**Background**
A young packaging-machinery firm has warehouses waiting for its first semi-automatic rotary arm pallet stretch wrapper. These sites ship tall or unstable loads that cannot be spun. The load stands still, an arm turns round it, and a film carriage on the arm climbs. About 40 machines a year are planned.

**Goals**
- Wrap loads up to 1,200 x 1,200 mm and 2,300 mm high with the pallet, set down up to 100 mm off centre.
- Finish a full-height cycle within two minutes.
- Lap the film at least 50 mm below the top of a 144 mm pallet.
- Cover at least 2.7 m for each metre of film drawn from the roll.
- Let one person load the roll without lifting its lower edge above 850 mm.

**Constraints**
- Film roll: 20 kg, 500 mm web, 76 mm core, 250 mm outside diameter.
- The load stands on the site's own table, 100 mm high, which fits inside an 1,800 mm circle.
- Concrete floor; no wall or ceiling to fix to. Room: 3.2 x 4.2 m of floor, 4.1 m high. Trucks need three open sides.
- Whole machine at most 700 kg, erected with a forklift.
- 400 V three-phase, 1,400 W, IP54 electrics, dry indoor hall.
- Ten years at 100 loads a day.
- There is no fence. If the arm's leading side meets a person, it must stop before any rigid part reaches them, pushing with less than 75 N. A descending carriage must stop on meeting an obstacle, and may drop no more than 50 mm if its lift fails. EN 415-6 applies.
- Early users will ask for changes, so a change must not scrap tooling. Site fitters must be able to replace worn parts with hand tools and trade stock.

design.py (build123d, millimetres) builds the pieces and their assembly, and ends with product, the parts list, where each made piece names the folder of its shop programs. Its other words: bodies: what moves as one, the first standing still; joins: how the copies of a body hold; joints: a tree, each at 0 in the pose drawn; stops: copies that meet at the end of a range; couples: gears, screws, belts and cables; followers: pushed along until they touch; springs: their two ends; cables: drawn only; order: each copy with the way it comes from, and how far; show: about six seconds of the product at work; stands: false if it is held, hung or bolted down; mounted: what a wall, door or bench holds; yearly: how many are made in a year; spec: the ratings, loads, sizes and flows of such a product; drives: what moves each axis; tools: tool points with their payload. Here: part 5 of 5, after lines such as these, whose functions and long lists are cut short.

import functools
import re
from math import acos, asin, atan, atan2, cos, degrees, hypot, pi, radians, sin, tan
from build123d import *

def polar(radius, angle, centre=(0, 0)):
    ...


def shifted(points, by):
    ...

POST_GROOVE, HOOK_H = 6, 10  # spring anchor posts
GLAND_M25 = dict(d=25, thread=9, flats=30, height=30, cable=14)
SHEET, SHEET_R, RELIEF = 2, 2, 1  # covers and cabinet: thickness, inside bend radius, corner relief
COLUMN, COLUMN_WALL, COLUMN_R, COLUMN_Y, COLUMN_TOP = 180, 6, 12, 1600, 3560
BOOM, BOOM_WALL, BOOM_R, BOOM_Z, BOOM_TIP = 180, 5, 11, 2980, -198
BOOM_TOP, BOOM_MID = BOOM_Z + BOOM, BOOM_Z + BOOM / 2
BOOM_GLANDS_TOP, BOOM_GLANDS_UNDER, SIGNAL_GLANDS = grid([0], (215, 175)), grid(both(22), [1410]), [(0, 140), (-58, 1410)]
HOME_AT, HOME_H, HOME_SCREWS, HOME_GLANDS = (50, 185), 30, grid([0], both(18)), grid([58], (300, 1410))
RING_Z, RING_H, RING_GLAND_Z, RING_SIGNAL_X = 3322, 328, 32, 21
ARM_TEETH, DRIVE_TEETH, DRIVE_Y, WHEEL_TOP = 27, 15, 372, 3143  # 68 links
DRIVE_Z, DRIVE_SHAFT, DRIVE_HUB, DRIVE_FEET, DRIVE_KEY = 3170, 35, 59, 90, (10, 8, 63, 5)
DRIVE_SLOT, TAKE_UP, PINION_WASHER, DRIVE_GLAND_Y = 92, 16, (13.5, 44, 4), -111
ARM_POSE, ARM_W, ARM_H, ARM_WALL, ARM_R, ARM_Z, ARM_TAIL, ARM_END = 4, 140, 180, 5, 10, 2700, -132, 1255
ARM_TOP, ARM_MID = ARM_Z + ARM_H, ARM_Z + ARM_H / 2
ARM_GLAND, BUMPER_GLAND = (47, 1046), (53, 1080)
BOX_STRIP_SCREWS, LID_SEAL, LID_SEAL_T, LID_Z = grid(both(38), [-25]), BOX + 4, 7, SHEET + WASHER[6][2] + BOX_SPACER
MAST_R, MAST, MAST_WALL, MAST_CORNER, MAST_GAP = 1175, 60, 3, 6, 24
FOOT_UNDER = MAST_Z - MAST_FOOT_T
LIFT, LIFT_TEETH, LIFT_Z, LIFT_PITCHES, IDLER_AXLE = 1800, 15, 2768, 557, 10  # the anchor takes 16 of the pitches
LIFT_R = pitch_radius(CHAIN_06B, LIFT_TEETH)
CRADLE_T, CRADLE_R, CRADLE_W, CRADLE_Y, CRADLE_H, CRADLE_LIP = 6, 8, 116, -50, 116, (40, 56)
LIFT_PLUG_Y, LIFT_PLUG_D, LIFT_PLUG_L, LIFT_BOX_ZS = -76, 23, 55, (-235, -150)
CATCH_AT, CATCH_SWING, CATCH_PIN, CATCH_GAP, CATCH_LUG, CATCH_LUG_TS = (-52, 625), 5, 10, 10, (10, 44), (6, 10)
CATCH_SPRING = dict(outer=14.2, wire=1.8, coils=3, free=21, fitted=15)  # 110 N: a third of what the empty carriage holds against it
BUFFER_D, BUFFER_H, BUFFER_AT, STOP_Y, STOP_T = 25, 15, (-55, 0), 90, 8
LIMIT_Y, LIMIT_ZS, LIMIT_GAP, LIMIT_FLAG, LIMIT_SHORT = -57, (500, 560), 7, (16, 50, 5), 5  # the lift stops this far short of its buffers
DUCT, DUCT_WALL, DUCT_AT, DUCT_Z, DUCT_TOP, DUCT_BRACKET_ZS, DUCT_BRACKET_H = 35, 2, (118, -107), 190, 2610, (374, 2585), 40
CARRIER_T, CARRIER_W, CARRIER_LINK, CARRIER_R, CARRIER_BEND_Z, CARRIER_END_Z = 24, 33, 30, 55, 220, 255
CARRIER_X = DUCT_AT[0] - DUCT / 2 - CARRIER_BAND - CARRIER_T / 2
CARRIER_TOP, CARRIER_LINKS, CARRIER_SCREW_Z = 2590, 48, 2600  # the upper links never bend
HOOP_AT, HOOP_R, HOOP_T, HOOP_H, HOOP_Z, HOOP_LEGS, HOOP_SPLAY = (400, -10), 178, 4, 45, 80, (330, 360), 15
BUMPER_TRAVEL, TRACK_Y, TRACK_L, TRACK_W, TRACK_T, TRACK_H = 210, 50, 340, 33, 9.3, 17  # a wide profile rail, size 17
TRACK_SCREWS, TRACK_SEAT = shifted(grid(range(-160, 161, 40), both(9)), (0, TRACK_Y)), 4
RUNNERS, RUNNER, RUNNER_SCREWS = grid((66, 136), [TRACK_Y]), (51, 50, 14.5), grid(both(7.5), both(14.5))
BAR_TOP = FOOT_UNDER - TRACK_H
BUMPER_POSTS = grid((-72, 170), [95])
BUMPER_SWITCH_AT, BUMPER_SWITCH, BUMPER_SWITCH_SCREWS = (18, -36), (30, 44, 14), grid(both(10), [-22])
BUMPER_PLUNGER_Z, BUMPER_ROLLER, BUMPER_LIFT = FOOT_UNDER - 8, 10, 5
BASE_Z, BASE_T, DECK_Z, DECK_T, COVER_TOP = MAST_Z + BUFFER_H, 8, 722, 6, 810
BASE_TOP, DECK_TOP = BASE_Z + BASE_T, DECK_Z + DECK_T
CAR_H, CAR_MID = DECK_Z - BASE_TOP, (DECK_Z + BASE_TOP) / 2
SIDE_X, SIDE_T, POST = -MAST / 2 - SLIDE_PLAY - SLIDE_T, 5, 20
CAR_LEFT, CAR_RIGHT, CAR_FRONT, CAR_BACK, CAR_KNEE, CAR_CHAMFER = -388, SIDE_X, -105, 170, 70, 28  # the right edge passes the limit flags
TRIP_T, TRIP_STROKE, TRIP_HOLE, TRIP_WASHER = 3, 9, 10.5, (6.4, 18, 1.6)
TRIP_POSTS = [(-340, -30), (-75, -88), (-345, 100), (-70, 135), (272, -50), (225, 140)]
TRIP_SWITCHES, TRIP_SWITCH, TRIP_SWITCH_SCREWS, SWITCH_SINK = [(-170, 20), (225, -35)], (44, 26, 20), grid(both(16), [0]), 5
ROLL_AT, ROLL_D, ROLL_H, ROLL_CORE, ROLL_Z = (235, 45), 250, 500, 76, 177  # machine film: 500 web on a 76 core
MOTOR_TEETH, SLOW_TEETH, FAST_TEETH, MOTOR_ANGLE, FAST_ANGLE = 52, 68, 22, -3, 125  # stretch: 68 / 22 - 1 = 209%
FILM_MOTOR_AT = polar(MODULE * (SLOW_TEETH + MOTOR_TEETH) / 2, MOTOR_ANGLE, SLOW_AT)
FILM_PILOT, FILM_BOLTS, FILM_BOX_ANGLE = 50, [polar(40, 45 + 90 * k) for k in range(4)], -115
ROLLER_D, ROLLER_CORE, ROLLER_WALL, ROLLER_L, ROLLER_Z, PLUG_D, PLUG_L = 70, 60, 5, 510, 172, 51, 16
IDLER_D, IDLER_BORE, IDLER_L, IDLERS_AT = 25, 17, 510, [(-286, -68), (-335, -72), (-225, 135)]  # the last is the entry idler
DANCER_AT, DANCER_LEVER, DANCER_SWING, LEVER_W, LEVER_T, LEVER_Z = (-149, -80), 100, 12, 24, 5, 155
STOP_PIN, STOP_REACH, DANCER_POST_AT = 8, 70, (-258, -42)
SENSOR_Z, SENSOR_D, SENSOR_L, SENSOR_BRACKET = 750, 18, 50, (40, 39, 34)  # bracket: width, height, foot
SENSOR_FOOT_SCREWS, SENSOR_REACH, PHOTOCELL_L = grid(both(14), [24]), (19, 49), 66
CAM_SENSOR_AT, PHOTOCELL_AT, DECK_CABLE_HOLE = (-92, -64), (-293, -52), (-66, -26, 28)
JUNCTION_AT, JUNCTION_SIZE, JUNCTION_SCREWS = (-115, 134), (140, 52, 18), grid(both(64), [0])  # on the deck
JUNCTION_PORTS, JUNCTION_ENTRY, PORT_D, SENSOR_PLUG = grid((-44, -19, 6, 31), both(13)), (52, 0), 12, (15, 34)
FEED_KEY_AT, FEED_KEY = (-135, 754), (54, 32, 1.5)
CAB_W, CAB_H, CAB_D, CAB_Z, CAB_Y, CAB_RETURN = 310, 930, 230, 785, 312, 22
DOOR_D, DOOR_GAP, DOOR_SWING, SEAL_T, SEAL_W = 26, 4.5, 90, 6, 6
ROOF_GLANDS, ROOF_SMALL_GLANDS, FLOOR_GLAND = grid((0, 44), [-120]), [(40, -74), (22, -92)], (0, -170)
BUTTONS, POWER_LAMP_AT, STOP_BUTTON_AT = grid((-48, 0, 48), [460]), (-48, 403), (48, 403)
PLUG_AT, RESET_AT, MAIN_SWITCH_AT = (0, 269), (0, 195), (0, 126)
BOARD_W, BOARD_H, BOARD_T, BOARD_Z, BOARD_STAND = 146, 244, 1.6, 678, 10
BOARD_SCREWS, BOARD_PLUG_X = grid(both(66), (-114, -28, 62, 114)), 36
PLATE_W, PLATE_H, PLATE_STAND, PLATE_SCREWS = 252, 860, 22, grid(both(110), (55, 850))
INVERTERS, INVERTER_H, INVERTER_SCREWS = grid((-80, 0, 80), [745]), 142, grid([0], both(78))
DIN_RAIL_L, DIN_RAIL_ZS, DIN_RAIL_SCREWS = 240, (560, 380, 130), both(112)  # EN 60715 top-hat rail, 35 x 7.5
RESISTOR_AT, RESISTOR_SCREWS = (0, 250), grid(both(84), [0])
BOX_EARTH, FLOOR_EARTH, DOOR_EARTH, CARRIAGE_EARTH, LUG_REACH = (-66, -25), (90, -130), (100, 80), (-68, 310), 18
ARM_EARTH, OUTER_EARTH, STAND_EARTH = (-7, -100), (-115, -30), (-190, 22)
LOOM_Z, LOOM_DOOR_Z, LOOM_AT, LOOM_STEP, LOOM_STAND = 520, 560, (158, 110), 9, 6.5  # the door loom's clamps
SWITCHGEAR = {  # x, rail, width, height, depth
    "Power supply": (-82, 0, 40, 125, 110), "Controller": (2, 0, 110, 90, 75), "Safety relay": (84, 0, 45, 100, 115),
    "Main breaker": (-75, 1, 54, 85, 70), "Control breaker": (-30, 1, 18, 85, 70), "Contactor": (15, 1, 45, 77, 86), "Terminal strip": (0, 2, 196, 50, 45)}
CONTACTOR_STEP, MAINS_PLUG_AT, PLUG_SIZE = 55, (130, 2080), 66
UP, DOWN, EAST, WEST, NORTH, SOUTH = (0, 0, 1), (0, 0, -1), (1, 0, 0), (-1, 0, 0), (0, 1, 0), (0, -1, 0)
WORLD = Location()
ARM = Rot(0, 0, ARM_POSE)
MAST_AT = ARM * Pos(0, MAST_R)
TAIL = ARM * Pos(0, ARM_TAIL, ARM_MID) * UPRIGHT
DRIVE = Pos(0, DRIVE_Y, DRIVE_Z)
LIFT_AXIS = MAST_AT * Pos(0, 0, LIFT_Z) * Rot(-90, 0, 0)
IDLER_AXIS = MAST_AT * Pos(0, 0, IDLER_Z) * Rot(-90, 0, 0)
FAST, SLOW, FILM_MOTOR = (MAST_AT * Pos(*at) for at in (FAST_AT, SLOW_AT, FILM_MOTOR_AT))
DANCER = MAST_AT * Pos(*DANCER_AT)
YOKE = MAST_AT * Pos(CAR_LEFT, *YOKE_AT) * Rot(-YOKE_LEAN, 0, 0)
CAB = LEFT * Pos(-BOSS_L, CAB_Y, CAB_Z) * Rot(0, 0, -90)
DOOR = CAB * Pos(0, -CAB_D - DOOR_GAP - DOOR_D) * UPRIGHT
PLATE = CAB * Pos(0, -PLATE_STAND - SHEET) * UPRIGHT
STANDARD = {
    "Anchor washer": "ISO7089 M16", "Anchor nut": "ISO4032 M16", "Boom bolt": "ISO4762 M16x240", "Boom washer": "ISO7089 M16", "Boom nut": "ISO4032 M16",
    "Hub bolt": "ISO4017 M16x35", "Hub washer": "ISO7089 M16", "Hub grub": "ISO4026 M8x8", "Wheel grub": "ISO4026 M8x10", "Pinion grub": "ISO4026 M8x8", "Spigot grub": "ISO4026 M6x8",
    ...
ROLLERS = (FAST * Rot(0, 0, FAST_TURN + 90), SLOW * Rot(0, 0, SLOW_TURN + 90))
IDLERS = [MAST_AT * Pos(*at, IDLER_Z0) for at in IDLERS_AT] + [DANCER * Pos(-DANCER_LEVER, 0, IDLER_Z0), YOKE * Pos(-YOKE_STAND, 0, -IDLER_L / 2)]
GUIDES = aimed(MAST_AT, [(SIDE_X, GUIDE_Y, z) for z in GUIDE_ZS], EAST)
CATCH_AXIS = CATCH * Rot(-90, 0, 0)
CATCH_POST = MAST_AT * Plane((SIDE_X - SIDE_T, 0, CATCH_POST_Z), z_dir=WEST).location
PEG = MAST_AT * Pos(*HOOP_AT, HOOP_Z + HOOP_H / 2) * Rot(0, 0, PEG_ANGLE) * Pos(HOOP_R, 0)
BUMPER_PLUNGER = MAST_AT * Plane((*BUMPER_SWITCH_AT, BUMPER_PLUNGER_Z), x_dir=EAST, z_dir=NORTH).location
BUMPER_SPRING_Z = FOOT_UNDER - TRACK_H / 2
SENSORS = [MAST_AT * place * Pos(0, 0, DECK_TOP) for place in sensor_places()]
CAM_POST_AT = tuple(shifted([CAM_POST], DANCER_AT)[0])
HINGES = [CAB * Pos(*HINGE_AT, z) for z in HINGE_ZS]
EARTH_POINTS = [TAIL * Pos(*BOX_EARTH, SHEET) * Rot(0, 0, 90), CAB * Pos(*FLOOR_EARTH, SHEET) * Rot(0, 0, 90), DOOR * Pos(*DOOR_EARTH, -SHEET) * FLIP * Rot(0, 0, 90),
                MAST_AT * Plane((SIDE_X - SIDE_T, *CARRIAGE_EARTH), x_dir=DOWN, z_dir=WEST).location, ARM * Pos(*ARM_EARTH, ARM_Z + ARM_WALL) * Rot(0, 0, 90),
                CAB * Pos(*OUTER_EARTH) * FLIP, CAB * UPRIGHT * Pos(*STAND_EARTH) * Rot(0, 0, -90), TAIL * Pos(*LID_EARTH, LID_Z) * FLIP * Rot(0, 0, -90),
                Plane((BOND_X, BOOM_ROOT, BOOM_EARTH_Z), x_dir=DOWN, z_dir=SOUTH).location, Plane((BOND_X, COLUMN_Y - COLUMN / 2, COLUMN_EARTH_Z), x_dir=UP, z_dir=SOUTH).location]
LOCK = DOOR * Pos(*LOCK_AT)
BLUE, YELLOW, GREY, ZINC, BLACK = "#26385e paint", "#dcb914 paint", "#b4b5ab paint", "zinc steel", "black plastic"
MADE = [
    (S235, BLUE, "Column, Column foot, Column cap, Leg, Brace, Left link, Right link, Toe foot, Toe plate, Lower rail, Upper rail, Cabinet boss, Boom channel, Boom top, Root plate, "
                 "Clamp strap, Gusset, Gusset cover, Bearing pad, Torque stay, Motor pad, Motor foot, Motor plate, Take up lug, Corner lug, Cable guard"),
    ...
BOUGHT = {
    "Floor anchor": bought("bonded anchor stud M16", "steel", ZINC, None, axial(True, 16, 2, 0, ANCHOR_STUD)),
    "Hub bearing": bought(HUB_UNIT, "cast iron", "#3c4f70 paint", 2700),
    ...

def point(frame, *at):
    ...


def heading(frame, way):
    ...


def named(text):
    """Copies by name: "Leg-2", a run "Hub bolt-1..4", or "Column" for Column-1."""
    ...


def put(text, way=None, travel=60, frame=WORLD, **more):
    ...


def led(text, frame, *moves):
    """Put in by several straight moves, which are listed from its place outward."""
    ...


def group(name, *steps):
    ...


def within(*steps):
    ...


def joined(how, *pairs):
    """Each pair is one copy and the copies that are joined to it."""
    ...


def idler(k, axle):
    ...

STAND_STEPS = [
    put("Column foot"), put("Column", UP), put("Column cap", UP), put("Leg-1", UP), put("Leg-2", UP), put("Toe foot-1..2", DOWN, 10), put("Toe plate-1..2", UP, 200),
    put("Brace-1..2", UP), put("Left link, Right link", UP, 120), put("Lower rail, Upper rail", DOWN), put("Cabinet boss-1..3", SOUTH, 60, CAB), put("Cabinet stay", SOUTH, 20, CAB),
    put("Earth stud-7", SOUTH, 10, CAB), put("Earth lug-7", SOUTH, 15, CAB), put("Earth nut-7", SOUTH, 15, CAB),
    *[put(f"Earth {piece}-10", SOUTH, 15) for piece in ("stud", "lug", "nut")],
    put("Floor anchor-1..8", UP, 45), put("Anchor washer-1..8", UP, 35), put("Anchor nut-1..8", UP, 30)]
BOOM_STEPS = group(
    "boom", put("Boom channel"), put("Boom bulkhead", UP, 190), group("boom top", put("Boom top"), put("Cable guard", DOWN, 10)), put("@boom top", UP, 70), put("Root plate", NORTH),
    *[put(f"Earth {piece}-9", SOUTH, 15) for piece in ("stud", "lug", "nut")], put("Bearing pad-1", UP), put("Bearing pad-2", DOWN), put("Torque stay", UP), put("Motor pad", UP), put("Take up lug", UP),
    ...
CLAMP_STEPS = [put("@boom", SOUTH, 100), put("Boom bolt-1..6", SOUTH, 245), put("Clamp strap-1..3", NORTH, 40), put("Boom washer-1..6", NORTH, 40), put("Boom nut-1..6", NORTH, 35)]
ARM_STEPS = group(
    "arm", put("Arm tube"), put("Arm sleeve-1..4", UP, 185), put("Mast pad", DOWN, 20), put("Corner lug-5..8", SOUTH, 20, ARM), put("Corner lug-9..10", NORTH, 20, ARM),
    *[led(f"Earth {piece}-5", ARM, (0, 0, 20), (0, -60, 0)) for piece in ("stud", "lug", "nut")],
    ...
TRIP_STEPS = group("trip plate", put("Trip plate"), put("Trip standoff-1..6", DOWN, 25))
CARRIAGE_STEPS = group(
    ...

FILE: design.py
    group("deck", put("Carriage deck"), put("Dancer bush-2", DOWN, 10), put("Deck grommet", UP, 10), put("Roller bearing-3, Roller insert-3", DOWN, 10),
          put("Roller bearing-4, Roller insert-4", DOWN, 10), put("Unit screw-5..8", DOWN, 15), put("Film gearmotor, Film motor shaft", DOWN, 50), put("Film motor screw-1..4", UP, 20)),
    put("@deck", UP, 550), put("Deck bolt-1..2", UP, 25), put("Deck screw-1..2, Axle cap screw-1..3", UP, 20), put("Roller grub-1..4", WEST, 15, ARM),

    put("Gear key-1", SOUTH, 10, ROLLERS[0]), put("Gear key-2", SOUTH, 10, ROLLERS[1]), put("Fast gear", UP, 35), put("Slow gear", UP, 35), put("Motor gear", UP, 35),
    put("Gear washer-1..3", UP, 10), put("Gear screw-1..3", UP, 15), put("Spring post-3", UP, 10),
    group("cam", put("Dancer cam"), put("Spring post-2", DOWN, 10)), put("@cam", UP, 30), put("Cam washer", UP, 10), put("Cam screw", UP, 15), put("Dancer spring", UP, 40),
    group("cam sensor", put("Sensor bracket-1"), put("Cam sensor", NORTH, 60, SENSORS[0]), put("Sensor nut-1", SOUTH, 25, SENSORS[0]), put("Sensor nut-2", NORTH, 45, SENSORS[0])),
    put("@cam sensor", UP, 40),
    group("photocell", put("Sensor bracket-2"), put("Photocell", NORTH, 60, SENSORS[1]), put("Sensor nut-3", SOUTH, 55, SENSORS[1]), put("Sensor nut-4", NORTH, 25, SENSORS[1])),
    put("@photocell", UP, 40), put("Sensor screw-1..4", UP, 10), put("Cover stay", UP, 10), put("Stay screw-1..2", UP, 15),
    put("Junction box", UP, 10), put("Junction screw-1..2", UP, 30), put("Sensor plug-1..6", UP, 15),
    put("Roller yoke", WEST, 10, ARM), put("Yoke screw-1..2", WEST, 20, ARM), idler(5, "Short axle-2"), put("@idler 5", WEST, 50, ARM),
    put("Axle cap screw-4", UP, 20, YOKE), put("Axle cap screw-5", DOWN, 20, YOKE))
GUIDE_STEPS = [
    put("Slide block-1..2", NORTH, 130, ARM), put("Slide washer-1..4", EAST, 10, ARM), put("Slide bolt-1..4", EAST, 115, ARM),
    put("Guide stud-1, Guide wheel-1", EAST, 20, ARM), put("Guide stud-2, Guide wheel-2", EAST, 20, ARM), put("Carrier end", SOUTH, 20, ARM), put("Carrier screw-1..2", SOUTH, 10, ARM)]
PIVOT_STEPS = [led("Shoulder screw", ARM, (0, -31, 0), (-40, 0, 0), (0, -120, 0))]
COVER_STEPS = [put("Carriage cover", UP, 90), put("Star knob-1", UP, 15), put("Feed key", SOUTH, 10, ARM)]
BUMPER_STEPS = group("bumper", put("Bumper hoop"), put("Bumper bar", UP, 40), put("Hoop screw-1..2", (*polar(1, -90 - HOOP_SPLAY), 0), 20, ARM), put("Hoop screw-3..4", NORTH, 20, ARM),
                     put("Hoop peg", WEST, 10, PEG), put("Peg screw", EAST, 15, PEG), put("Runner block-1..2, Bumper ramp, Bumper post-1", UP, 10),
                     put("Runner screw-1..8, Ramp screw-1..2", DOWN, 25))
MAST_STEPS = group(
    "mast", put("Mast flange"), put("Rear mast tube", DOWN), put("Catch ladder", SOUTH, 10, ARM), put("Front mast tube", SOUTH, 10, ARM), put("Mast rib-1..4", DOWN), put("Mast tie-1..3", EAST, 10, ARM), put("Mast foot", DOWN, 10),
    put("Top stop", NORTH, 10, ARM), put("Buffer lug", EAST, 10, ARM), put("Limit flag-1..2", WEST, 10, ARM), put("Buffer-1", UP, 10), put("Buffer-2", DOWN, 10), put("Buffer-3", WEST, 10, ARM),
    group("lift idler", put("Idler fork"), put("Idler sprocket, Idler hub", UP, 45), put("Idler pin", SOUTH, 25, ARM)), put("@lift idler", EAST, 70, ARM),
    put("Tension washer", DOWN, 10), put("Tension screw", DOWN, 40),
    CARRIAGE_STEPS, led("@carriage", ARM, (0, 0, BUFFER_H), (-16, 0, 0), (0, 260, 0)), *GUIDE_STEPS,
    put("Rivet nut-1..4", EAST, 20, ARM), put("Duct bracket-1..2", EAST, 10, ARM), put("Bracket screw-1..4", EAST, 20, ARM), put("Duct", SOUTH, 20, ARM), put("Duct screw-1..2", NORTH, 15, ARM),
    put("Carrier strand, Carrier bend", SOUTH, 40, ARM), put("Strand screw-1..2", WEST, 10, ARM),
    put("Bumper track", DOWN, 10), put(f"Track screw-1..{len(TRACK_SCREWS)}", DOWN, 15), put("Bumper post-2", DOWN, 10), BUMPER_STEPS, led("@bumper", ARM, (-335, 0, 0), (0, 0, -60)),
    put("Bumper stop", DOWN, 40), put("Bumper spring", NORTH, 20, ARM),
    put("Bumper switch, Bumper plunger", WEST, 40, ARM), put("Switch screw-1..2", DOWN, 25))
HANGING_STEPS = [
    put("@arm", DOWN, 100), put("Clamp plate", DOWN, 10), put("Arm bolt-1..4", DOWN, 205), put("@mast", DOWN, 60),
    led("Mast bolt-1, Mast bolt-3", ARM, (0, 0, -30), (-80, 0, 0)), led("Mast bolt-2, Mast bolt-4", ARM, (0, 0, -30), (120, 0, 0)),
    # The chain's ends are linked to the anchor in the open, above the carriage, and go with it into the mast's gap and down to its pivot
    led("Chain anchor", ARM, (0, 0, 260), (-70, 0, 0)), put("Lift chain", in_place="threaded"), *PIVOT_STEPS, *COVER_STEPS,
    put("Arm cap", NORTH, 10, ARM), put("Cover screw-9..11", NORTH, 15, ARM),
    group("lid", put("Terminal lid"), put("Lid seal", NORTH, 25, ARM), *[put(f"Earth {piece}-8", NORTH, 25, ARM) for piece in ("stud", "lug", "nut")]),
    put("@lid", SOUTH, 25, ARM), put("Box washer-5..8", SOUTH, 10, ARM), put("Cover screw-5..8", SOUTH, 15, ARM)]
DOOR_STEPS = group(
    "door", put("Door"), led("Hinge nut-5..8", DOOR, (-10, 0, 0), (0, 0, -30)), put("Panel nut-1..10", DOWN, 30, DOOR), put("Door frame", DOWN, 10, DOOR),
    put("Earth stud-3", DOWN, 30, DOOR), put("Earth lug-3, Cable clamp-2", DOWN, 30, DOOR), put("Earth nut-3", DOWN, 30, DOOR), put("Panel seal", UP, 10, DOOR),
    group("panel", put("Panel"), put("Board standoff-1..8", DOWN, 15, DOOR), put("Panel foil", UP, 10, DOOR),
          group("board", put("Panel board"), put("Display-1..4, Panel key-1..15, Panel lamp", UP, 10, DOOR)), put("@board", DOWN, 20, DOOR), put("Board screw-1..8", DOWN, 10, DOOR)),
    put("@panel", UP, 20, DOOR), put("Button plate", UP, 10, DOOR), put("Panel screw-1..10", UP, 10, DOOR),
    put("Blue button-1..2, Red button, Black button, Power lamp, Emergency stop, Main switch handle, Blanking plug", UP, 20, DOOR),
    put("Contact block-1..6, Main switch, Ring nut-1", DOWN, 30, DOOR), put("Lock, Lock handle", UP, 40, DOOR), put("Ring nut-2", DOWN, 40, DOOR),
    put("Lock cam", DOWN, 10, DOOR), put("Lock washer", DOWN, 10, DOOR), put("Lock screw", DOWN, 15, DOOR))
CABINET_STEPS = [
    group("cabinet", put("Cabinet shell"), led("Hinge nut-1..4", CAB, (-40, 0, 0), (0, -30, 0)), put("Cabinet roof", UP, 30),
          group("floor", put("Cabinet floor"), put("Earth stud-2", UP, 10), put("Earth stud-6", DOWN, 10)), put("@floor", DOWN, 30),
          put("Earth lug-6", DOWN, 15), put("Earth nut-6", DOWN, 15), put("Plate standoff-1..4", NORTH, 25, CAB), put("Gland-6..7, Small gland-2..3", UP, 15),
          put("Gland-8", DOWN, 15), led("Gland nut-1..2, Small gland nut-1..2", CAB, (0, 0, -30), (0, -200, 0)), led("Gland nut-3", CAB, (0, 0, 30), (0, -100, 0)),
          put("Door seal", SOUTH, 10, CAB)),
    put("@cabinet", SOUTH, 50, CAB), *[led(f"Cabinet {piece}-1..4", CAB, (0, -20, 0), (0, 0, 10), (0, -230, 0)) for piece in ("washer", "screw")],
    put("Cabinet nut", NORTH, 15, CAB),
    group("switchgear", put("Mounting plate"), put("Device nut-1..14", DOWN, 10, PLATE), put("Inverter-1..3, Braking resistor, Din rail-1..3", UP, 10, PLATE), put("Device screw-1..14", UP, 15, PLATE),
          put("Power supply, Controller, Safety relay, Main breaker, Control breaker, Contactor-1..2, Terminal strip", UP, 10, PLATE)),
    put("@switchgear", SOUTH, 230, CAB), put("Plate screw-1..4", SOUTH, 220, CAB),
    led("Earth lug-2", CAB, (0, 0, 30), (0, -130, 0)), led("Earth nut-2", CAB, (0, 0, 30), (0, -130, 0)), led("Cable clamp-1", CAB, (-30, 0, 0), (0, -90, 0)),
    DOOR_STEPS, led("@door", CAB, (16, 0, 0), (0, -80, 0)),
    put("Hinge-1, Hinge leaf-1", EAST, 10, CAB), put("Hinge-2, Hinge leaf-2", EAST, 10, CAB), put("Hinge screw-1..8", EAST, 10, CAB), put("Mains plug", UP)]
FILM_STEPS = [put("Roll cone-1", UP, 590), put("Film roll", UP, 590), put("Roll cone-2", UP, 80)]
BRAKE_STEPS = [put("Brake washer", UP, 30), put("Brake spring", UP, 30), put("Brake cap", UP, 10), put("Star knob-2", UP, 15)]

SMALL_BODIES = {
    "arm pinion": named("Arm motor shaft, Arm pinion, Pinion grub, Pinion washer, Pinion screw"), "lift sprocket": named("Lift motor shaft, Lift sprocket, Lift grub"), "lift idler": named("Idler sprocket"),
    "carrier bend": named("Carrier bend"), "bumper": within(BUMPER_STEPS), "lower wheel": named("Guide wheel-1"), "upper wheel": named("Guide wheel-2"),
    "bumper plunger": named("Bumper plunger"), "catch": named("Chain anchor"), "trip plate": within(TRIP_STEPS) + named("Trip washer-1..6, Trip screw-1..6"),
    **{f"trip plunger {k}": named(f"Trip plunger-{k}") for k in (1, 2)},
    **{body: named(f"Roller tube-{k}, Roller sleeve-{k}, Lower journal-{k}, Upper journal-{k}, Roller insert-{k}, Roller insert-{k + 2}, Roller grub-{k}, Roller grub-{k + 2}, "
                   f"Gear key-{k}, {gear}, Gear washer-{k}, Gear screw-{k}")
       for k, body, gear in ((1, "fast roller", "Fast gear"), (2, "slow roller", "Slow gear"))},
    "film motor": named("Film motor shaft, Motor gear, Gear washer-3, Gear screw-3"),
    **{f"idler {k}": named(f"Idler tube-{k}, Idler outer ring-{2 * k - 1}..{2 * k}") for k in range(1, len(IDLERS) + 1)},
    "dancer": named("Dancer lever-1..2, Dancer shaft, Short axle-1, Idler inner ring-7..8, Idler circlip-7..8, Axle screw-4..5, Dancer cam, Cam washer, Cam screw, Spring post-2"),
    "film roll": within(*FILM_STEPS), "lock": named("Lock handle, Lock cam, Lock washer, Lock screw")}


def apart_from(names, *bodies):
    taken = {name for body in (*SMALL_BODIES.values(), *bodies) for name in body}
    return [name for name in names if name not in taken]


CARRIAGE = apart_from(within(CARRIAGE_STEPS, *GUIDE_STEPS, *PIVOT_STEPS, *COVER_STEPS, *BRAKE_STEPS))
SPINDLE = named("Hollow shaft, Shaft flange, Hub insert-1..2, Hub grub-1..2, Thrust collar, Locknut, Arm sprocket, Sprocket spacer, Hub key, Wheel grub, Slip ring rotor, Spigot grub")
BODIES = {"frame": named("Column"), "arm": apart_from(SPINDLE + within(ARM_STEPS, MAST_STEPS, *HANGING_STEPS), CARRIAGE), "carriage": CARRIAGE,
          "door": apart_from(within(DOOR_STEPS)) + named("Hinge leaf-1..2, Hinge screw-5..8"), **SMALL_BODIES}


def hinge(name, on, frame, moves=None, **more):
    """A hinge about the z axis of a frame."""
    return {"name": name, "type": "hinge", "on": on, "moves": moves or name, "at": point(frame, 0, 0, 0), "axis": heading(frame, UP), **more}


def slide(name, on, frame, way, travel, **more):
    return {"name": name, "type": "slide", "on": on, "moves": name, "at": point(frame, 0, 0, 0), "axis": heading(frame, way), "range": [0, travel], **more}


def stops(joint, *ends):
    return [{"joint": joint, "at": at, "between": named(between)} for at, between in ends]


def wrapped(turns):
    """Arm, fast roller and roll after so many turns round a load of 1200 x 1000."""
    film = turns * 2 * (1200 + 1000)
    return {"arm": -360 * turns, "film feed": round(degrees(2 * film / ROLLER_D)), "film roll": round(degrees(2 * film * FAST_TEETH / SLOW_TEETH / ROLL_D))}


def via(body, frame, at, way):
    return [body, point(frame, *at), heading(frame, way)]


def cable(d, finish, *through):
    return {"d": d, "finish": finish, "through": list(through)}


STRAND_END = (CARRIER_X, DUCT_AT[1], CARRIER_TOP - CARRIER_LINKS * CARRIER_LINK)
MOVING_X = CARRIER_X - 2 * CARRIER_R


def run(body, frame, d, *corners):
    """A cable's way along these corners, bent to three and a half diameters at each."""
    line = [Vector(corner) for corner in corners]
    ways = [(b - a).normalized() for a, b in zip(line, line[1:])]
    marks = [(line[0], ways[0])]
    for corner, before, after in zip(line[1:], ways, ways[1:]):
        tangent = 3.5 * d * tan(radians(before.get_angle(after)) / 2)
        marks += [(corner - before * tangent, before), (corner + after * tangent, after)]
    marks.append((line[-1], ways[-1]))
    return [via(body, frame, at, way) for k, (at, way) in enumerate(marks) if k == 0 or (at - marks[k - 1][0]).length > 0.5]


def lead(d, finish, body, frame, *corners):
    return cable(d, finish, *run(body, frame, d, *corners))


def seen_from(frame, *at):
    return tuple(point(frame, *at))


def terminal(device, dx, edge, z):
    """A terminal on the top (1) or bottom (-1) of a device on the mounting plate, and the wiring lane that passes it."""
    if device in SWITCHGEAR:
        x, row, _, height, _ = SWITCHGEAR[device]
        y = DIN_RAIL_ZS[row] + edge * height / 2
        return x + dx, y, z, min(LANES, key=lambda lane: abs(lane - y))
    return INVERTERS[device][0] + dx, INVERTERS[device][1] - INVERTER_H / 2, z, LANES[0]


def wire(d, finish, start, end, side=0):
    """Joins two terminals along their lane, or up one side of the plate."""
    (x0, y0, z0, lane0), (x1, y1, z1, lane1) = start, end
    aside = [(side, lane0, z0), (side, lane1, z1)] if side else []
    return lead(d, finish, "frame", PLATE, (x0, y0, z0), (x0, lane0, z0), *aside, (x1, lane1, z1), (x1, y1, z1))


def door_lead(k, d, finish, start, *onward):
    """From a terminal up through the clamp on the hinge side, over in a slack loop, down through the door's clamp, and on."""
    (x0, y0, z0, lane), shift = start, (k - 2) * LOOM_STEP
    wall, level, x, z = CAB_W / 2 - SHEET - LOOM_STAND, LOOM_AT[0] + shift, LOOM_AT[1] + shift, -SHEET - LOOM_STAND
    fixed = run("frame", PLATE, d, (x0, y0, z0), (x0, lane, z0), (wall, lane, level), (wall, LOOM_Z + 20, level), (x + 8, LOOM_Z + 110, level))
    moving = run("door", DOOR, d, (x, LOOM_Z + 120, z), (x, LOOM_Z - 25, z), *[(x if at[0] is None else at[0], *at[1:]) for at in onward])
    return cable(d, finish, *fixed, via("frame", PLATE, (x, LOOM_Z + 175, level + 30), UP), *moving)


def from_behind(x, y, z):
    """The last corners of a door lead, into the back of a device."""
    down = [(None, y + 110, -SHEET - LOOM_STAND)] if y < LOOM_Z - 200 else []
    return *down, (None, y, z - 26), (x, y, z - 26), (x, y, z)


def earth_end(k, body):
    return via(body, EARTH_POINTS[k], (LUG_REACH, 0, 3.5), WEST)


def trunk(gland, x, y, *onward):
    """From a gland in the cabinet's roof, in an arc to the column, up its face, and on to the boom."""
    return [seen_from(CAB, *gland, CAB_H + 120), (x - 200, y + 130, 2230), (x - 95, y, 2440), (x, y, 2600), (x, y, 2700), *onward]


# Supply rails
#   400 V 3N+PE, 10 A: plug, terminal strip, main switch, main breaker, poles 1-3 of both contactors in series, three inverters (2.2 A each, 3.3 A peak)
#   230 V, 2 A: main breaker, control breaker, power supply
#   24 V, 5 A: power supply to controller, safety relay, contactor coils, sensors, lamps and the panel board, which makes its own 5 V (0.3 A)
#   24 V for the brakes, 2 A: power supply, pole 4 of both contactors in series, the brake outputs of inverters 1 and 2
# Motors and brakes, in screened cables of their own
#   arm motor, 1.6 A, and its brake: inverter 2, motor trunk through the boom. The braking resistor takes the arm's energy in a normal stop
#   lift motor, 0.7 A, and its brake: inverter 1, terminal strip, power trunk, rings 1-5, arm terminals, lift cable and plug. Inverter 1 limits the downward force
#   film motor, 0.8 A: inverter 3, terminal strip, power trunk, rings 6-8, arm terminals, film cable. Ring 9 is the earth, ring 10 the screen
# Inputs, by the screened signal trunk (rings 11-12: 24 V and 0 V; 13-18: signals and the analogue return; 19-22: two safety loops, out and back; 23: screen; 24: spare)
#   home switch: controller, by its own lead. Limit switches, feed key, cam sensor (analogue): junction box, signal cable, controller
#   panel board: controller, RS-485. Start, stop and jog buttons, lamps: controller, door loom
# Safety circuit
#   Emergency stop, bumper switch and both trip switches lie in series in two loops with test pulses. When one opens, the safety relay takes the
#   safe-torque-off enable from all inverters and drops both contactors, whose fourth poles cut the brakes' supply. Only the reset button restores it.
#   The relay enables arm and lift only from the start button to the end of the cycle. In between only the film motor can run, while the feed key
#   is held, at 30 mm/s and with a pull of 50 N at most
POWER, SIGNAL, SAFETY, EARTH, SHEATH = BLACK, "#27367e plastic", "#c0281e plastic", "#8fb030 plastic", "black rubber"
LANES, FACE_Y, TRUNK_D = (648, 462, 305, 190), COLUMN_Y - COLUMN / 2 - 8, GLAND_M25["cable"]
ROOF_Z, TERMINALS_Z = -ROOF_GLANDS[0][1] - PLATE_STAND - SHEET, 0.75 * SWITCHGEAR["Terminal strip"][4]
BOX_Y, BOX_TERMINALS_Z, ARM_LANE_Z = ARM_TAIL - 36, ARM_MID + BOX_STRIP_SCREWS[0][1] + 20, ARM_MID + 45
CARRIER_Y, SENSOR_LANE_Z, CARRIER_CABLE_D, BOOM_LANE_Z = DUCT_AT[1], 798, 7, BOOM_Z + 60  # the carrier bends its cables to eight diameters
FILM_BOX_AT, FILM_BOX_UNDER, BASE_LANE_Z = polar(72, FILM_BOX_ANGLE, FILM_MOTOR_AT), DECK_Z - 412, BASE_TOP + 4


def over_carrier(side, *onward):
    """From the arm terminals along the arm's lower corner, clear of the lift drive's way out, then down the carrier's fixed run, round its bend, and up to the carriage."""
    aside, (x, y) = side * CARRIER_CABLE_D / 2, ARM_GLAND
    high, low, lane = ARM_MID + 37 + aside, ARM_Z + 26 + aside, CARRIER_Y + aside
    fixed = run("arm", ARM, CARRIER_CABLE_D, (16, BOX_Y - aside, BOX_TERMINALS_Z), (16, BOX_Y - aside, high), (16, 200, high), (x + 5, 600, low), (x + 3, y + aside, low),
                (x, y + aside, ARM_Z - 10), (x, y + aside, 2652), (CARRIER_X, MAST_R + lane, 2608), (CARRIER_X, MAST_R + lane, CARRIER_TOP - 30))
    bend = [via("carrier bend", MAST_AT, (x, lane, z), way) for x, z, way in
            ((CARRIER_X, CARRIER_BEND_Z, DOWN), (CARRIER_X - CARRIER_R, CARRIER_BEND_Z - CARRIER_R, WEST), (MOVING_X, CARRIER_BEND_Z, UP))]
    moving = run("carriage", MAST_AT, CARRIER_CABLE_D, (MOVING_X, lane, CARRIER_END_Z - CARRIER_LINK / 2), (MOVING_X, lane - 4, 315), *onward)
    return cable(CARRIER_CABLE_D, SHEATH, *fixed, via("arm", MAST_AT, (CARRIER_X, lane, STRAND_END[2]), DOWN), *bend, *moving)


def through_deck(dx, dy, low, high=SENSOR_LANE_Z):
    return [(DECK_CABLE_HOLE[0] + dx, DECK_CABLE_HOLE[1] + dy, z) for z in (low, high)]


def to_junction(port, *start):
    """A sensor's lead, under the cover to its plug on the junction box."""
    x, y = shifted(JUNCTION_PORTS, JUNCTION_AT)[port]
    return lead(4, SHEATH, "carriage", MAST_AT, *start, (x, y, SENSOR_LANE_Z), (x, y, DECK_TOP + JUNCTION_SIZE[2] + SENSOR_PLUG[1]))


def trip_terminal(k, way, dy=0):
    return TRIP_SWITCHES[k][0] + way * TRIP_SWITCH[0] / 2, TRIP_SWITCHES[k][1] + dy, BASE_LANE_Z


CABLES = [
    # the carrier's free links, on both sides of its bend
    cable(CARRIER_T, BLACK, via("arm", MAST_AT, STRAND_END, DOWN), via("carrier bend", MAST_AT, (CARRIER_X, CARRIER_Y, CARRIER_BEND_Z), DOWN)),
    cable(CARRIER_T, BLACK, via("carrier bend", MAST_AT, (MOVING_X, CARRIER_Y, CARRIER_BEND_Z), UP), via("carriage", MAST_AT, (MOVING_X, CARRIER_Y, CARRIER_END_Z - CARRIER_LINK / 2), UP)),
    # mains lead
    lead(TRUNK_D, SHEATH, "frame", WORLD, (*MAINS_PLUG_AT, PLUG_SIZE / 2), (-60, MAINS_PLUG_AT[1], PLUG_SIZE / 2), (-190, 1950, 200), seen_from(CAB, 90, -60, -260),
         seen_from(CAB, *FLOOR_GLAND, -130), seen_from(CAB, *FLOOR_GLAND, DIN_RAIL_ZS[2] - 12), seen_from(PLATE, 0, DIN_RAIL_ZS[2] - 12, TERMINALS_Z)),
    # motor trunk, the slip ring's power and signal trunks, and the home switch's lead
    lead(TRUNK_D, SHEATH, "frame", WORLD, seen_from(PLATE, 0, INVERTERS[1][1] + INVERTER_H / 2, ROOF_Z),
         *trunk(ROOF_GLANDS[0], -22, FACE_Y, (*BOOM_GLANDS_UNDER[0], 2860), (*BOOM_GLANDS_UNDER[0], BOOM_LANE_Z), (*BOOM_GLANDS_TOP[0], BOOM_LANE_Z),
                (*BOOM_GLANDS_TOP[0], 3230), (0, DRIVE_Y + DRIVE_GLAND_Y, 3290), (0, DRIVE_Y + DRIVE_GLAND_Y, DRIVE_Z + 156))),
    lead(TRUNK_D, SHEATH, "frame", WORLD, *[seen_from(PLATE, ROOF_GLANDS[1][0], y, z) for y, z in ((DIN_RAIL_ZS[2] + 12, TERMINALS_Z), (DIN_RAIL_ZS[2] + 12, 150), (830, 150), (890, ROOF_Z))],
         *trunk(ROOF_GLANDS[1], -8, FACE_Y, (*BOOM_GLANDS_UNDER[1], 2860), (*BOOM_GLANDS_UNDER[1], BOOM_LANE_Z), (22, 300, BOOM_LANE_Z - 16), (*BOOM_GLANDS_TOP[1], BOOM_LANE_Z - 16),
                (*BOOM_GLANDS_TOP[1], 3290), (0, 130, RING_Z + RING_GLAND_Z), (0, 60, RING_Z + RING_GLAND_Z))),
    lead(7, SHEATH, "frame", WORLD, *[seen_from(PLATE, ROOF_SMALL_GLANDS[1][0], y, z) for y, z in
                                      ((DIN_RAIL_ZS[2] + 12, TERMINALS_Z), (DIN_RAIL_ZS[2] + 12, 150), (835, 150), (885, -ROOF_SMALL_GLANDS[1][1] - PLATE_STAND - SHEET))],
         *trunk(ROOF_SMALL_GLANDS[1], -33, FACE_Y + 4, (*SIGNAL_GLANDS[1], 2860), (*SIGNAL_GLANDS[1], BOOM_Z + 35), (SIGNAL_GLANDS[1][0], 260, BOOM_Z + 35), (*SIGNAL_GLANDS[0], BOOM_Z + 35),
                (*SIGNAL_GLANDS[0], 3220), (14, 165, 3290), (RING_SIGNAL_X, 125, RING_Z + RING_GLAND_Z), (RING_SIGNAL_X, 55, RING_Z + RING_GLAND_Z))),
    lead(5, SHEATH, "frame", WORLD, seen_from(PLATE, *terminal("Controller", ROOF_SMALL_GLANDS[0][0] - 2, 1, -ROOF_SMALL_GLANDS[0][1] - PLATE_STAND - SHEET)[:3]),
         *trunk(ROOF_SMALL_GLANDS[0], 2, FACE_Y + 5, (*HOME_GLANDS[1], 2860), (*HOME_GLANDS[1], BOOM_Z + 30), (*HOME_GLANDS[0], BOOM_Z + 30), (*HOME_GLANDS[0], BOOM_Z - 45),
                (HOME_AT[0], 265, BOOM_Z - 45), (HOME_AT[0], 235, BOOM_Z - HOME_H / 2), (HOME_AT[0], HOME_AT[1] + 25, BOOM_Z - HOME_H / 2))),
    # power and signals from the slip ring's rotor down the hollow shaft to the arm terminals
    *[lead(d, SHEATH, "arm", ARM, (x, 0, RING_Z + 60), (x, 0, ARM_LANE_Z), (x, BOX_Y, ARM_LANE_Z), (x, BOX_Y, BOX_TERMINALS_Z)) for d, x in ((12, -5), (7, 6))],
    # to the lift motor, in a loop that pays out as the drive is drawn from the arm
    lead(9, SHEATH, "arm", ARM, (-17, BOX_Y, BOX_TERMINALS_Z), (-17, BOX_Y, ARM_MID + 32), (-17, 120, ARM_MID + 32),
         *[(-30, y, LIFT_Z - LIFT_PLUG_Y - 63 * level) for y, level in ((260, 2), (660, 2), (660, 1), (330, 1), (330, 0), (600, 0))],
         *[(0, y, LIFT_Z - LIFT_PLUG_Y) for y in (720, MAST_R + CRADLE_Y + LIFT_BOX_ZS[0] - LIFT_PLUG_L)]),
    # the film cable to the film motor, the signal cable to the junction box, and the bumper's lead
    over_carrier(-1, (-110, CARRIER_Y - 10, 330), (-105, -60, 262), (*FILM_BOX_AT, 262), (*FILM_BOX_AT, FILM_BOX_UNDER)),
    over_carrier(1, (-82, CARRIER_Y - 2, 322), *through_deck(4, -3, 400, 790), *[(*shifted([JUNCTION_ENTRY], JUNCTION_AT)[0], z) for z in (790, DECK_TOP + JUNCTION_SIZE[2])]),
    lead(5, SHEATH, "arm", ARM, (7, BOX_Y + 16, BOX_TERMINALS_Z), (7, BOX_Y + 16, ARM_MID + 22), (7, 200, ARM_MID + 22), (62, 600, ARM_Z + 16), (62, 1030, ARM_Z + 16), (BUMPER_GLAND[0] + 2, BUMPER_GLAND[1], ARM_Z + 24),
         (*BUMPER_GLAND, 2665), (DUCT_AT[0], MAST_R + DUCT_AT[1], 2640), (DUCT_AT[0], MAST_R + DUCT_AT[1], 175), (110, MAST_R - 68, 150), (110, MAST_R - 68, FOOT_UNDER - 7),
         (BUMPER_SWITCH_AT[0] + BUMPER_SWITCH[0] / 2, MAST_R - 68, FOOT_UNDER - 7)),
    # on the carriage: limit switches, cam sensor, feed key with slack for lifting the cover, and the trip switches in series
    to_junction(1, (-MAST / 2 - LIMIT_GAP - 45, LIMIT_Y, LIMIT_ZS[0]), (-100, LIMIT_Y, LIMIT_ZS[0]), (-100, -45, 540), *through_deck(-6, 2, 600)),
    to_junction(5, (-MAST / 2 - LIMIT_GAP - 45, LIMIT_Y, LIMIT_ZS[1]), (-100, LIMIT_Y, LIMIT_ZS[1]), (-100, LIMIT_Y, 600), *through_deck(-7, -5, 660)),
    to_junction(3, (CAM_SENSOR_AT[0] + SENSOR_L - SENSOR_REACH[0], CAM_SENSOR_AT[1], SENSOR_Z), (-45, CAM_SENSOR_AT[1], SENSOR_Z), (-45, CAM_SENSOR_AT[1], SENSOR_LANE_Z)),
    to_junction(0, (PHOTOCELL_AT[0], PHOTOCELL_AT[1] + PHOTOCELL_L - SENSOR_REACH[1], SENSOR_Z), (PHOTOCELL_AT[0], -18, SENSOR_Z), (PHOTOCELL_AT[0], -18, SENSOR_LANE_Z), (-175, -18, SENSOR_LANE_Z)),
    to_junction(4, (FEED_KEY_AT[0], CAR_FRONT, FEED_KEY_AT[1] + 8), (FEED_KEY_AT[0], -85, FEED_KEY_AT[1] + 8), (FEED_KEY_AT[0], -70, 788), (-250, -70, 788), (-250, -40, 788), (-150, -40, SENSOR_LANE_Z)),
    to_junction(2, trip_terminal(0, 1, -6), (-110, 14, BASE_LANE_Z), *through_deck(0, 6, BASE_LANE_Z)),
    lead(4, SHEATH, "carriage", MAST_AT, trip_terminal(1, -1), *[(*at, BASE_LANE_Z) for at in ((170, -35), (170, 10), (80, 115), (-120, 115), (-120, 26))], trip_terminal(0, 1, 6)),
    # in the cabinet: 400 V and 230 V
    wire(6, POWER, terminal("Main breaker", -12, -1, 35), terminal("Contactor", -12, -1, 35)), wire(6, POWER, terminal("Contactor", 12, 1, 22), terminal("Contactor", CONTACTOR_STEP + 4, 1, 22)),
    wire(6, POWER, terminal("Contactor", CONTACTOR_STEP, -1, 45), terminal(2, 0, -1, 60), 126), wire(6, POWER, terminal(2, -16, -1, 70), terminal(1, 16, -1, 70)),
    wire(6, POWER, terminal(1, -16, -1, 70), terminal(0, 16, -1, 70)), wire(4, POWER, terminal("Main breaker", 10, -1, 15), terminal("Control breaker", 0, -1, 15)),
    wire(4, POWER, terminal("Control breaker", 0, 1, 15), terminal("Power supply", 0, -1, 15)),
    wire(6, POWER, terminal(0, 0, -1, 50), terminal("Terminal strip", -80, 1, 25), -126), wire(6, POWER, terminal(2, 10, -1, 45), terminal("Terminal strip", 80, 1, 25), 136),
    wire(4, POWER, terminal(1, 0, -1, 40), (-60, RESISTOR_AT[1] + 20, 12, LANES[2]), -116),
    # 24 V and signals
    wire(4, SIGNAL, terminal("Power supply", 10, 1, 25), terminal("Controller", -40, 1, 25)), wire(4, SIGNAL, terminal("Power supply", -10, 1, 12), terminal("Safety relay", 0, 1, 12)),
    wire(4, SIGNAL, terminal("Controller", -20, 1, 52), terminal(0, 26, -1, 52)), wire(4, SIGNAL, terminal(0, 10, -1, 110), terminal(1, -10, -1, 110)), wire(4, SIGNAL, terminal(1, 10, -1, 110), terminal(2, 0, -1, 110)),
    wire(6, SIGNAL, terminal("Controller", -30, -1, 30), terminal("Terminal strip", -60, 1, 12), -136),
    wire(4, SAFETY, terminal("Safety relay", -6, -1, 40), terminal("Contactor", -10, 1, 40)), wire(4, SAFETY, terminal("Safety relay", 2, -1, 52), terminal("Contactor", CONTACTOR_STEP - 16, 1, 52)),
    wire(4, SAFETY, terminal("Safety relay", 6, -1, 12), terminal("Terminal strip", 60, 1, 12), 118),
    # safe torque off to the film inverter, and to the arm's and the lift's; the relay's state to the controller
    wire(4, SAFETY, terminal("Safety relay", 14, 1, 40), terminal(2, 26, -1, 84)), wire(4, SAFETY, terminal("Safety relay", -14, 1, 80), terminal(1, 26, -1, 92)),
    wire(4, SAFETY, terminal(1, -24, -1, 92), terminal(0, 24, -1, 92)), wire(4, SAFETY, terminal("Safety relay", -14, 1, 35), terminal("Controller", 28, 1, 35)),
    # the brakes' supply, through the fourth poles of both contactors
    wire(4, SAFETY, terminal("Power supply", 12, -1, 62), terminal("Contactor", 17, 1, 60)), wire(4, SAFETY, terminal("Contactor", 17, -1, 20), terminal("Contactor", CONTACTOR_STEP + 17, -1, 20)),
    wire(4, SAFETY, terminal("Contactor", CONTACTOR_STEP + 17, 1, 58), terminal(1, 8, -1, 122), 126), wire(4, SAFETY, terminal(1, -8, -1, 122), terminal(0, -8, -1, 122)),
    # earth: boom, terminal lid, arm, stand, carriage, terminal box, cabinet and door
    cable(3, EARTH, via("frame", EARTH_POINTS[8], (LUG_REACH, 0, 3.5), EAST), via("frame", EARTH_POINTS[8], (LUG_REACH + 10, 0, 3.5), EAST), earth_end(9, "frame")),
    cable(3, EARTH, via("arm", TAIL, (-28, BOX_STRIP_SCREWS[0][1] - 20, 30), SOUTH), via("arm", TAIL, (-46, -58, 45), WEST), via("arm", TAIL, (-70, -20, 60), NORTH), earth_end(7, "arm")),
    lead(3, EARTH, "arm", ARM, *[(ARM_EARTH[0], y, z) for y, z in ((BOX_Y + 16, BOX_TERMINALS_Z), (BOX_Y + 16, ARM_MID + 18), (-50, ARM_MID + 18), (-50, ARM_Z + ARM_WALL + 3.5),
                                                                  (ARM_EARTH[1] + LUG_REACH, ARM_Z + ARM_WALL + 3.5))]),
    cable(3, EARTH, via("frame", EARTH_POINTS[5], (LUG_REACH, 0, 3.5), EAST), via("frame", CAB, (STAND_EARTH[0] + 18, -12, -16), WEST), earth_end(6, "frame")),
    lead(3, EARTH, "carriage", MAST_AT, *[(*polar(55, FILM_BOX_ANGLE, FILM_MOTOR_AT), z) for z in (FILM_BOX_UNDER, 275)],
         *[(SIDE_X - SIDE_T - 3.5, CARRIAGE_EARTH[0], z) for z in (275, CARRIAGE_EARTH[1] - LUG_REACH)]),
    cable(3, EARTH, via("arm", TAIL, (-20, BOX_STRIP_SCREWS[0][1] + 20, 12), NORTH), via("arm", TAIL, (-46, 18, 9), WEST), earth_end(0, "arm")),
    cable(3, EARTH, via("frame", PLATE, (FLOOR_EARTH[0], DIN_RAIL_ZS[2] - 25, 20), SOUTH), earth_end(1, "frame")),
    cable(3, EARTH, via("frame", EARTH_POINTS[1], (LUG_REACH, 0, 3.5), EAST), via("frame", CAB, (FLOOR_EARTH[0], -110, 120), UP), via("frame", CAB, (FLOOR_EARTH[0], -190, 190), SOUTH), earth_end(2, "door")),
    # the door loom: panel board, buttons, emergency stop and reset, main switch
    door_lead(0, 5, SIGNAL, terminal("Controller", 20, -1, 10), (BOARD_PLUG_X, LOOM_Z - 25, -14), (BOARD_PLUG_X, BOARD_Z - BOARD_H / 2, -14)),
    door_lead(1, 5, SIGNAL, terminal("Controller", 40, -1, 30), *from_behind(*BUTTONS[2], -41)),
    door_lead(2, 5, SAFETY, terminal("Safety relay", -4, -1, 70), *from_behind(*STOP_BUTTON_AT, -41)),
    door_lead(3, 7, POWER, terminal("Main breaker", 0, 1, 48), *from_behind(-12, MAIN_SWITCH_AT[1] + 14, -64)),
    door_lead(4, 7, POWER, terminal("Terminal strip", 20, 1, 28), *from_behind(12, MAIN_SWITCH_AT[1] - 14, -64)),
    *[lead(4, finish, "door", DOOR, (*a, z), (*a, z - 16), (*b, z - 16), (*b, z)) for finish, z, a, b in
      ((SIGNAL, -41, (40, BUTTONS[2][1]), (8, BUTTONS[1][1])), (SIGNAL, -41, (-8, BUTTONS[1][1]), (-40, BUTTONS[0][1])), (SIGNAL, -41, BUTTONS[0], POWER_LAMP_AT),
       (SAFETY, -44, (STOP_BUTTON_AT[0], STOP_BUTTON_AT[1] - 12), RESET_AT))]]

product = {
    "name": "Rotary arm pallet stretch wrapper",
    "yearly": 40,
    "pieces": {**{name: {"folder": name.lower().replace(" ", "_"), "material": material, "finish": finish} for material, finish, names in MADE for name in names.split(", ")},
               **{name: {"bought": size} for name, size in STANDARD.items()}, **BOUGHT},
    "bodies": BODIES,

    "joins": [
        # MAG welds; the earth studs are stud welded
        *joined("weld", ("Column", "Column foot, Column cap, Leg-1..2, Left link, Right link, Lower rail, Upper rail"),
                ("Leg-1", "Column foot, Toe foot-1, Toe plate-1, Brace-1"), ("Leg-2", "Column foot, Toe foot-2, Toe plate-2, Brace-2"), ("Toe foot-1", "Toe plate-1"), ("Toe foot-2", "Toe plate-2"),
                ("Brace-1", "Left link, Lower rail, Upper rail, Cabinet stay"), ("Brace-2", "Right link"), ("Upper rail", "Cabinet boss-1"), ("Lower rail", "Cabinet boss-2..3"),
                ("Boom channel", "Boom top, Root plate, Bearing pad-2, Gusset-1..2, Corner lug-1..2"), ("Boom top", "Root plate, Cable guard, Bearing pad-1, Motor pad, Take up lug, Corner lug-3..4"),
                ("Boom bulkhead", "Boom channel, Boom top"), ("Root plate", "Gusset-1..2"), ("Gusset cover", "Gusset-1..2"),
                ("Bearing pad-1", "Torque stay"), ("Motor foot", "Motor plate"), ("Shaft flange", "Hollow shaft"), ("Arm tube", "Arm sleeve-1..4, Mast pad, Corner lug-5..10"),
                ("Mast flange", "Front mast tube, Rear mast tube, Mast rib-1..4"), ("Front mast tube", "Mast rib-1, Mast rib-4, Mast tie-1..3, Mast foot, Limit flag-1..2"),
                ("Rear mast tube", "Mast rib-2..3, Mast tie-1..3, Mast foot, Top stop, Catch ladder"), ("Mast foot", "Buffer lug"),
                ("Carriage base", "Base rib, Guide post, Slide post, Carriage side, Carriage wall, Guard rod"), ("Carriage side", "Guide post, Slide post, Catch lug, Catch boss"),
                ("Dancer shaft", "Dancer lever-1..2"), ("Cabinet shell", "Cabinet roof, Cabinet floor"), ("Door", "Door frame"),
                ("Terminal box", "Earth stud-1"), ("Cabinet floor", "Earth stud-2, Earth stud-6"), ("Door", "Earth stud-3"), ("Carriage side", "Earth stud-4"),
                ("Arm tube", "Earth stud-5"), ("Cabinet stay", "Earth stud-7"), ("Terminal lid", "Earth stud-8"), ("Root plate", "Earth stud-9"), ("Column", "Earth stud-10")),
        *joined("crimp", ("Front mast tube", "Rivet nut-1..4")),
        *joined("rests", ("Film roll", "Roll cone-1"), ("Roll cone-2", "Film roll")),
        *joined("overmould", ("Roller sleeve-1", "Roller tube-1"), ("Roller sleeve-2", "Roller tube-2")),
        *joined("press", ("Carriage base", "Dancer bush-1, Stop pin-1..2"), ("Carriage deck", "Dancer bush-2"), ("Cabinet shell", "Plate standoff-1..4, Hinge nut-1..4"),
                ("Panel", "Board standoff-1..8"), ("Door", "Hinge nut-5..8, Panel nut-1..10"), ("Mounting plate", "Device nut-1..14"), ("Terminal box", "Terminal nut-1..2"), ("Carriage wall", "Wall nut-1..4"),
                ("Idler pin", "Idler hub, Idler fork"), ("Terminal box", "Box grommet"), ("Carriage deck", "Deck grommet"),
                ("Bearing pad-1", "Hub dowel-1..2"), ("Bearing pad-2", "Hub dowel-3..4"), ("Mast foot", "Bumper stop"), ("Trip plate", "Trip standoff-1..6"),
                *[(f"Roller tube-{k}", f"Lower journal-{k}, Upper journal-{k}") for k in (1, 2)],
                *[(f"Idler tube-{k}", f"Idler outer ring-{2 * k - 1}..{2 * k}") for k in range(1, len(IDLERS) + 1)]),
        *joined("glue", ("Cabinet shell", "Door seal"), ("Carriage cover", "Feed key"),
                ("Terminal lid", "Lid seal"), ("Panel", "Panel foil"), ("Cabinet shell", "Cable clamp-1"), ("Door", "Cable clamp-2")),
        *joined("glue", ("Upper journal-1", "Gear screw-1"), ("Upper journal-2", "Gear screw-2"), ("Film motor shaft", "Gear screw-3"), ("Arm motor shaft", "Pinion screw"),
                ("Idler fork", "Tension screw")),
        *joined("solder", ("Panel board", "Display-1..4, Panel key-1..15, Panel lamp")),
        *joined("snap", ("Din rail-1", "Power supply, Controller, Safety relay"), ("Din rail-2", "Main breaker, Control breaker, Contactor-1..2"), ("Din rail-3", "Terminal strip"),
                *[(axle, f"Idler circlip-{2 * k - 1}..{2 * k}") for k, axle in enumerate(named("Long axle-1..3, Short axle-1..2"), 1)])],
    "joints": [
        hinge("arm", "frame", Pos(0, 0, BOOM_MID)), hinge("arm pinion", "frame", DRIVE),
        {"name": "lift", "type": "slide", "on": "arm", "moves": "carriage", "at": point(MAST_AT, 0, 0, CAR_MID), "axis": UP, "range": [0, LIFT]},
        hinge("lift sprocket", "arm", LIFT_AXIS), hinge("lift idler", "arm", IDLER_AXIS),
        # The cable carrier rolls link by link
        {"name": "carrier bend", "type": "slide", "on": "arm", "moves": "carrier bend", "at": point(MAST_AT, CARRIER_X, DUCT_AT[1], CARRIER_BEND_Z), "axis": UP, "range": [0, LIFT / 2]},
        slide("bumper", "arm", MAST_AT * Pos(*RUNNERS[0], BAR_TOP), WEST, BUMPER_TRAVEL), slide("bumper plunger", "arm", BUMPER_PLUNGER, DOWN, BUMPER_LIFT),
        # The trip plate can also tilt on its loose standoffs
        slide("trip plate", "carriage", MAST_AT * Pos(*TRIP_POSTS[3], BASE_Z), UP, TRIP_STROKE, holds_by="load"),
        *[slide(f"trip plunger {k}", "carriage", MAST_AT * Pos(*at, BASE_TOP), UP, TRIP_STROKE) for k, at in enumerate(TRIP_SWITCHES, 1)],
        hinge("catch", "carriage", CATCH_AXIS, range=[0, CATCH_SWING], holds_by="load"),
        hinge("lower wheel", "carriage", GUIDES[0] * Pos(0, 0, 20)), hinge("upper wheel", "carriage", GUIDES[1] * Pos(0, 0, 20)),
        hinge("film feed", "carriage", FAST * Pos(0, 0, CAR_MID), "fast roller"), hinge("slow roller", "carriage", SLOW * Pos(0, 0, CAR_MID)),
        hinge("film motor", "carriage", FILM_MOTOR * Pos(0, 0, DECK_Z)), hinge("dancer", "carriage", DANCER * Pos(0, 0, CAR_MID), range=[-DANCER_SWING, 0]),
        *[hinge(f"idler {k}", "dancer" if k == 4 else "carriage", place * Pos(0, 0, IDLER_L / 2)) for k, place in enumerate(IDLERS, 1)],
        hinge("film roll", "carriage", MAST_AT * Pos(*ROLL_AT, ROLL_Z)),
        hinge("lock", "door", LOCK, range=[0, 90], holds_by=named("Lock, Lock handle")),
        hinge("door", "frame", HINGES[0], range=[0, DOOR_SWING], after={"lock": 90})],
    "stops": [*stops("lift", (0, "Carriage base, Buffer-1"), (LIFT, "Slide block-2, Buffer-2")),
              *stops("bumper", (0, "Bumper bar, Buffer-3"), (BUMPER_TRAVEL, "Bumper bar, Bumper stop")),
              *stops("bumper plunger", *[(at, "Bumper plunger, Bumper switch") for at in (0, BUMPER_LIFT)]),
              *stops("trip plate", (0, "Trip washer, Carriage base"), (TRIP_STROKE, "Trip plate, Carriage base")),
              *[stop for k in (1, 2) for stop in stops(f"trip plunger {k}", *[(at, f"Trip plunger-{k}, Trip switch-{k}") for at in (0, TRIP_STROKE)])],
              *stops("catch", (0, "Chain anchor, Spring post-1"), (CATCH_SWING, "Chain anchor, Catch ladder")),
              *stops("door", (DOOR_SWING, "Door, Hinge")), *stops("dancer", (0, "Dancer lever-1, Stop pin-1"), (-DANCER_SWING, "Dancer lever-1, Stop pin-2"))],
    "followers": [{"joint": "bumper plunger", "between": named("Bumper plunger, Bumper ramp"), "toward": -1},
                  *[{"joint": f"trip plunger {k}", "between": named(f"Trip plunger-{k}, Trip plate"), "toward": -1} for k in (1, 2)]],
    "couples": [
        {"follows": "arm pinion", "drive": "arm", "ratio": ARM_TEETH / DRIVE_TEETH, "between": named("Arm pinion, Arm sprocket"), "belt": "Arm chain-1"},
        {"follows": "lift sprocket", "drive": "lift", "ratio": degrees(1 / LIFT_R), "between": named("Lift sprocket, Chain anchor"), "belt": "Lift chain-1"},
        {"follows": "lift idler", "drive": "lift sprocket", "between": named("Idler sprocket, Lift sprocket"), "belt": "Lift chain-1"},
        {"follows": "carrier bend", "drive": "lift", "ratio": 0.5, "cable": True},
        {"follows": "slow roller", "drive": "film feed", "ratio": -FAST_TEETH / SLOW_TEETH, "between": named("Slow gear, Fast gear")},
        {"follows": "film motor", "drive": "slow roller", "ratio": -SLOW_TEETH / MOTOR_TEETH, "between": named("Motor gear, Slow gear")}],
    "drives": [
        {"joint": "arm", "by": named("Arm gearmotor, Arm motor shaft"), "rated": 490, "peak": 880, "speed": 60, "brake": True},
        {"joint": "lift", "by": named("Lift gearmotor, Lift motor shaft"), "rated": 2500, "peak": 4000, "speed": 55, "brake": True},
        {"joint": "film feed", "by": named("Film gearmotor, Film motor shaft"), "rated": 6, "peak": 11, "speed": 1950}],
    "tools": [{"on": "Roll post-1", "at": point(MAST_AT, *ROLL_AT, ROLL_Z + ROLL_H / 2), "payload_kg": 20}],
    "springs": [
        {"copy": "Bumper spring-1", "from": ["bumper", point(MAST_AT, *BUMPER_POSTS[0], BUMPER_SPRING_Z)], "to": ["arm", point(MAST_AT, *BUMPER_POSTS[1], BUMPER_SPRING_Z)]},
        {"copy": "Catch spring-1", "from": ["carriage", point(CATCH_POST, 0, 0, 0)], "to": ["catch", point(CATCH_POST, 0, 0, CATCH_SPRING["fitted"])]},
        {"copy": "Dancer spring-1", "from": ["carriage", point(MAST_AT, *DANCER_POST_AT, DECK_TOP + HOOK_H)], "to": ["dancer", point(MAST_AT, *CAM_POST_AT, DECK_TOP + HOOK_H)]}],
    "cables": CABLES,
    "order": [*STAND_STEPS, BOOM_STEPS, *CLAMP_STEPS, ARM_STEPS, MAST_STEPS, *HANGING_STEPS, *CABINET_STEPS, *FILM_STEPS, *BRAKE_STEPS],
    "show": [{"move": {**wrapped(0.5), "dancer": -8}, "seconds": 1}, {"move": {**wrapped(1.75), "lift": LIFT - 25}, "seconds": 2.6, "steady": True},
             {"move": wrapped(2), "seconds": 0.5, "steady": True}, {"move": {**wrapped(3), "lift": 0, "dancer": 0}, "seconds": 2.4}],
    "stands": False,
    "mounted": named("Column foot, Toe foot-1..2, Floor anchor-1..8"),
    "spec": {"grams": 520000, "volts": 400, "watts": 1400, "ip": 54},
}
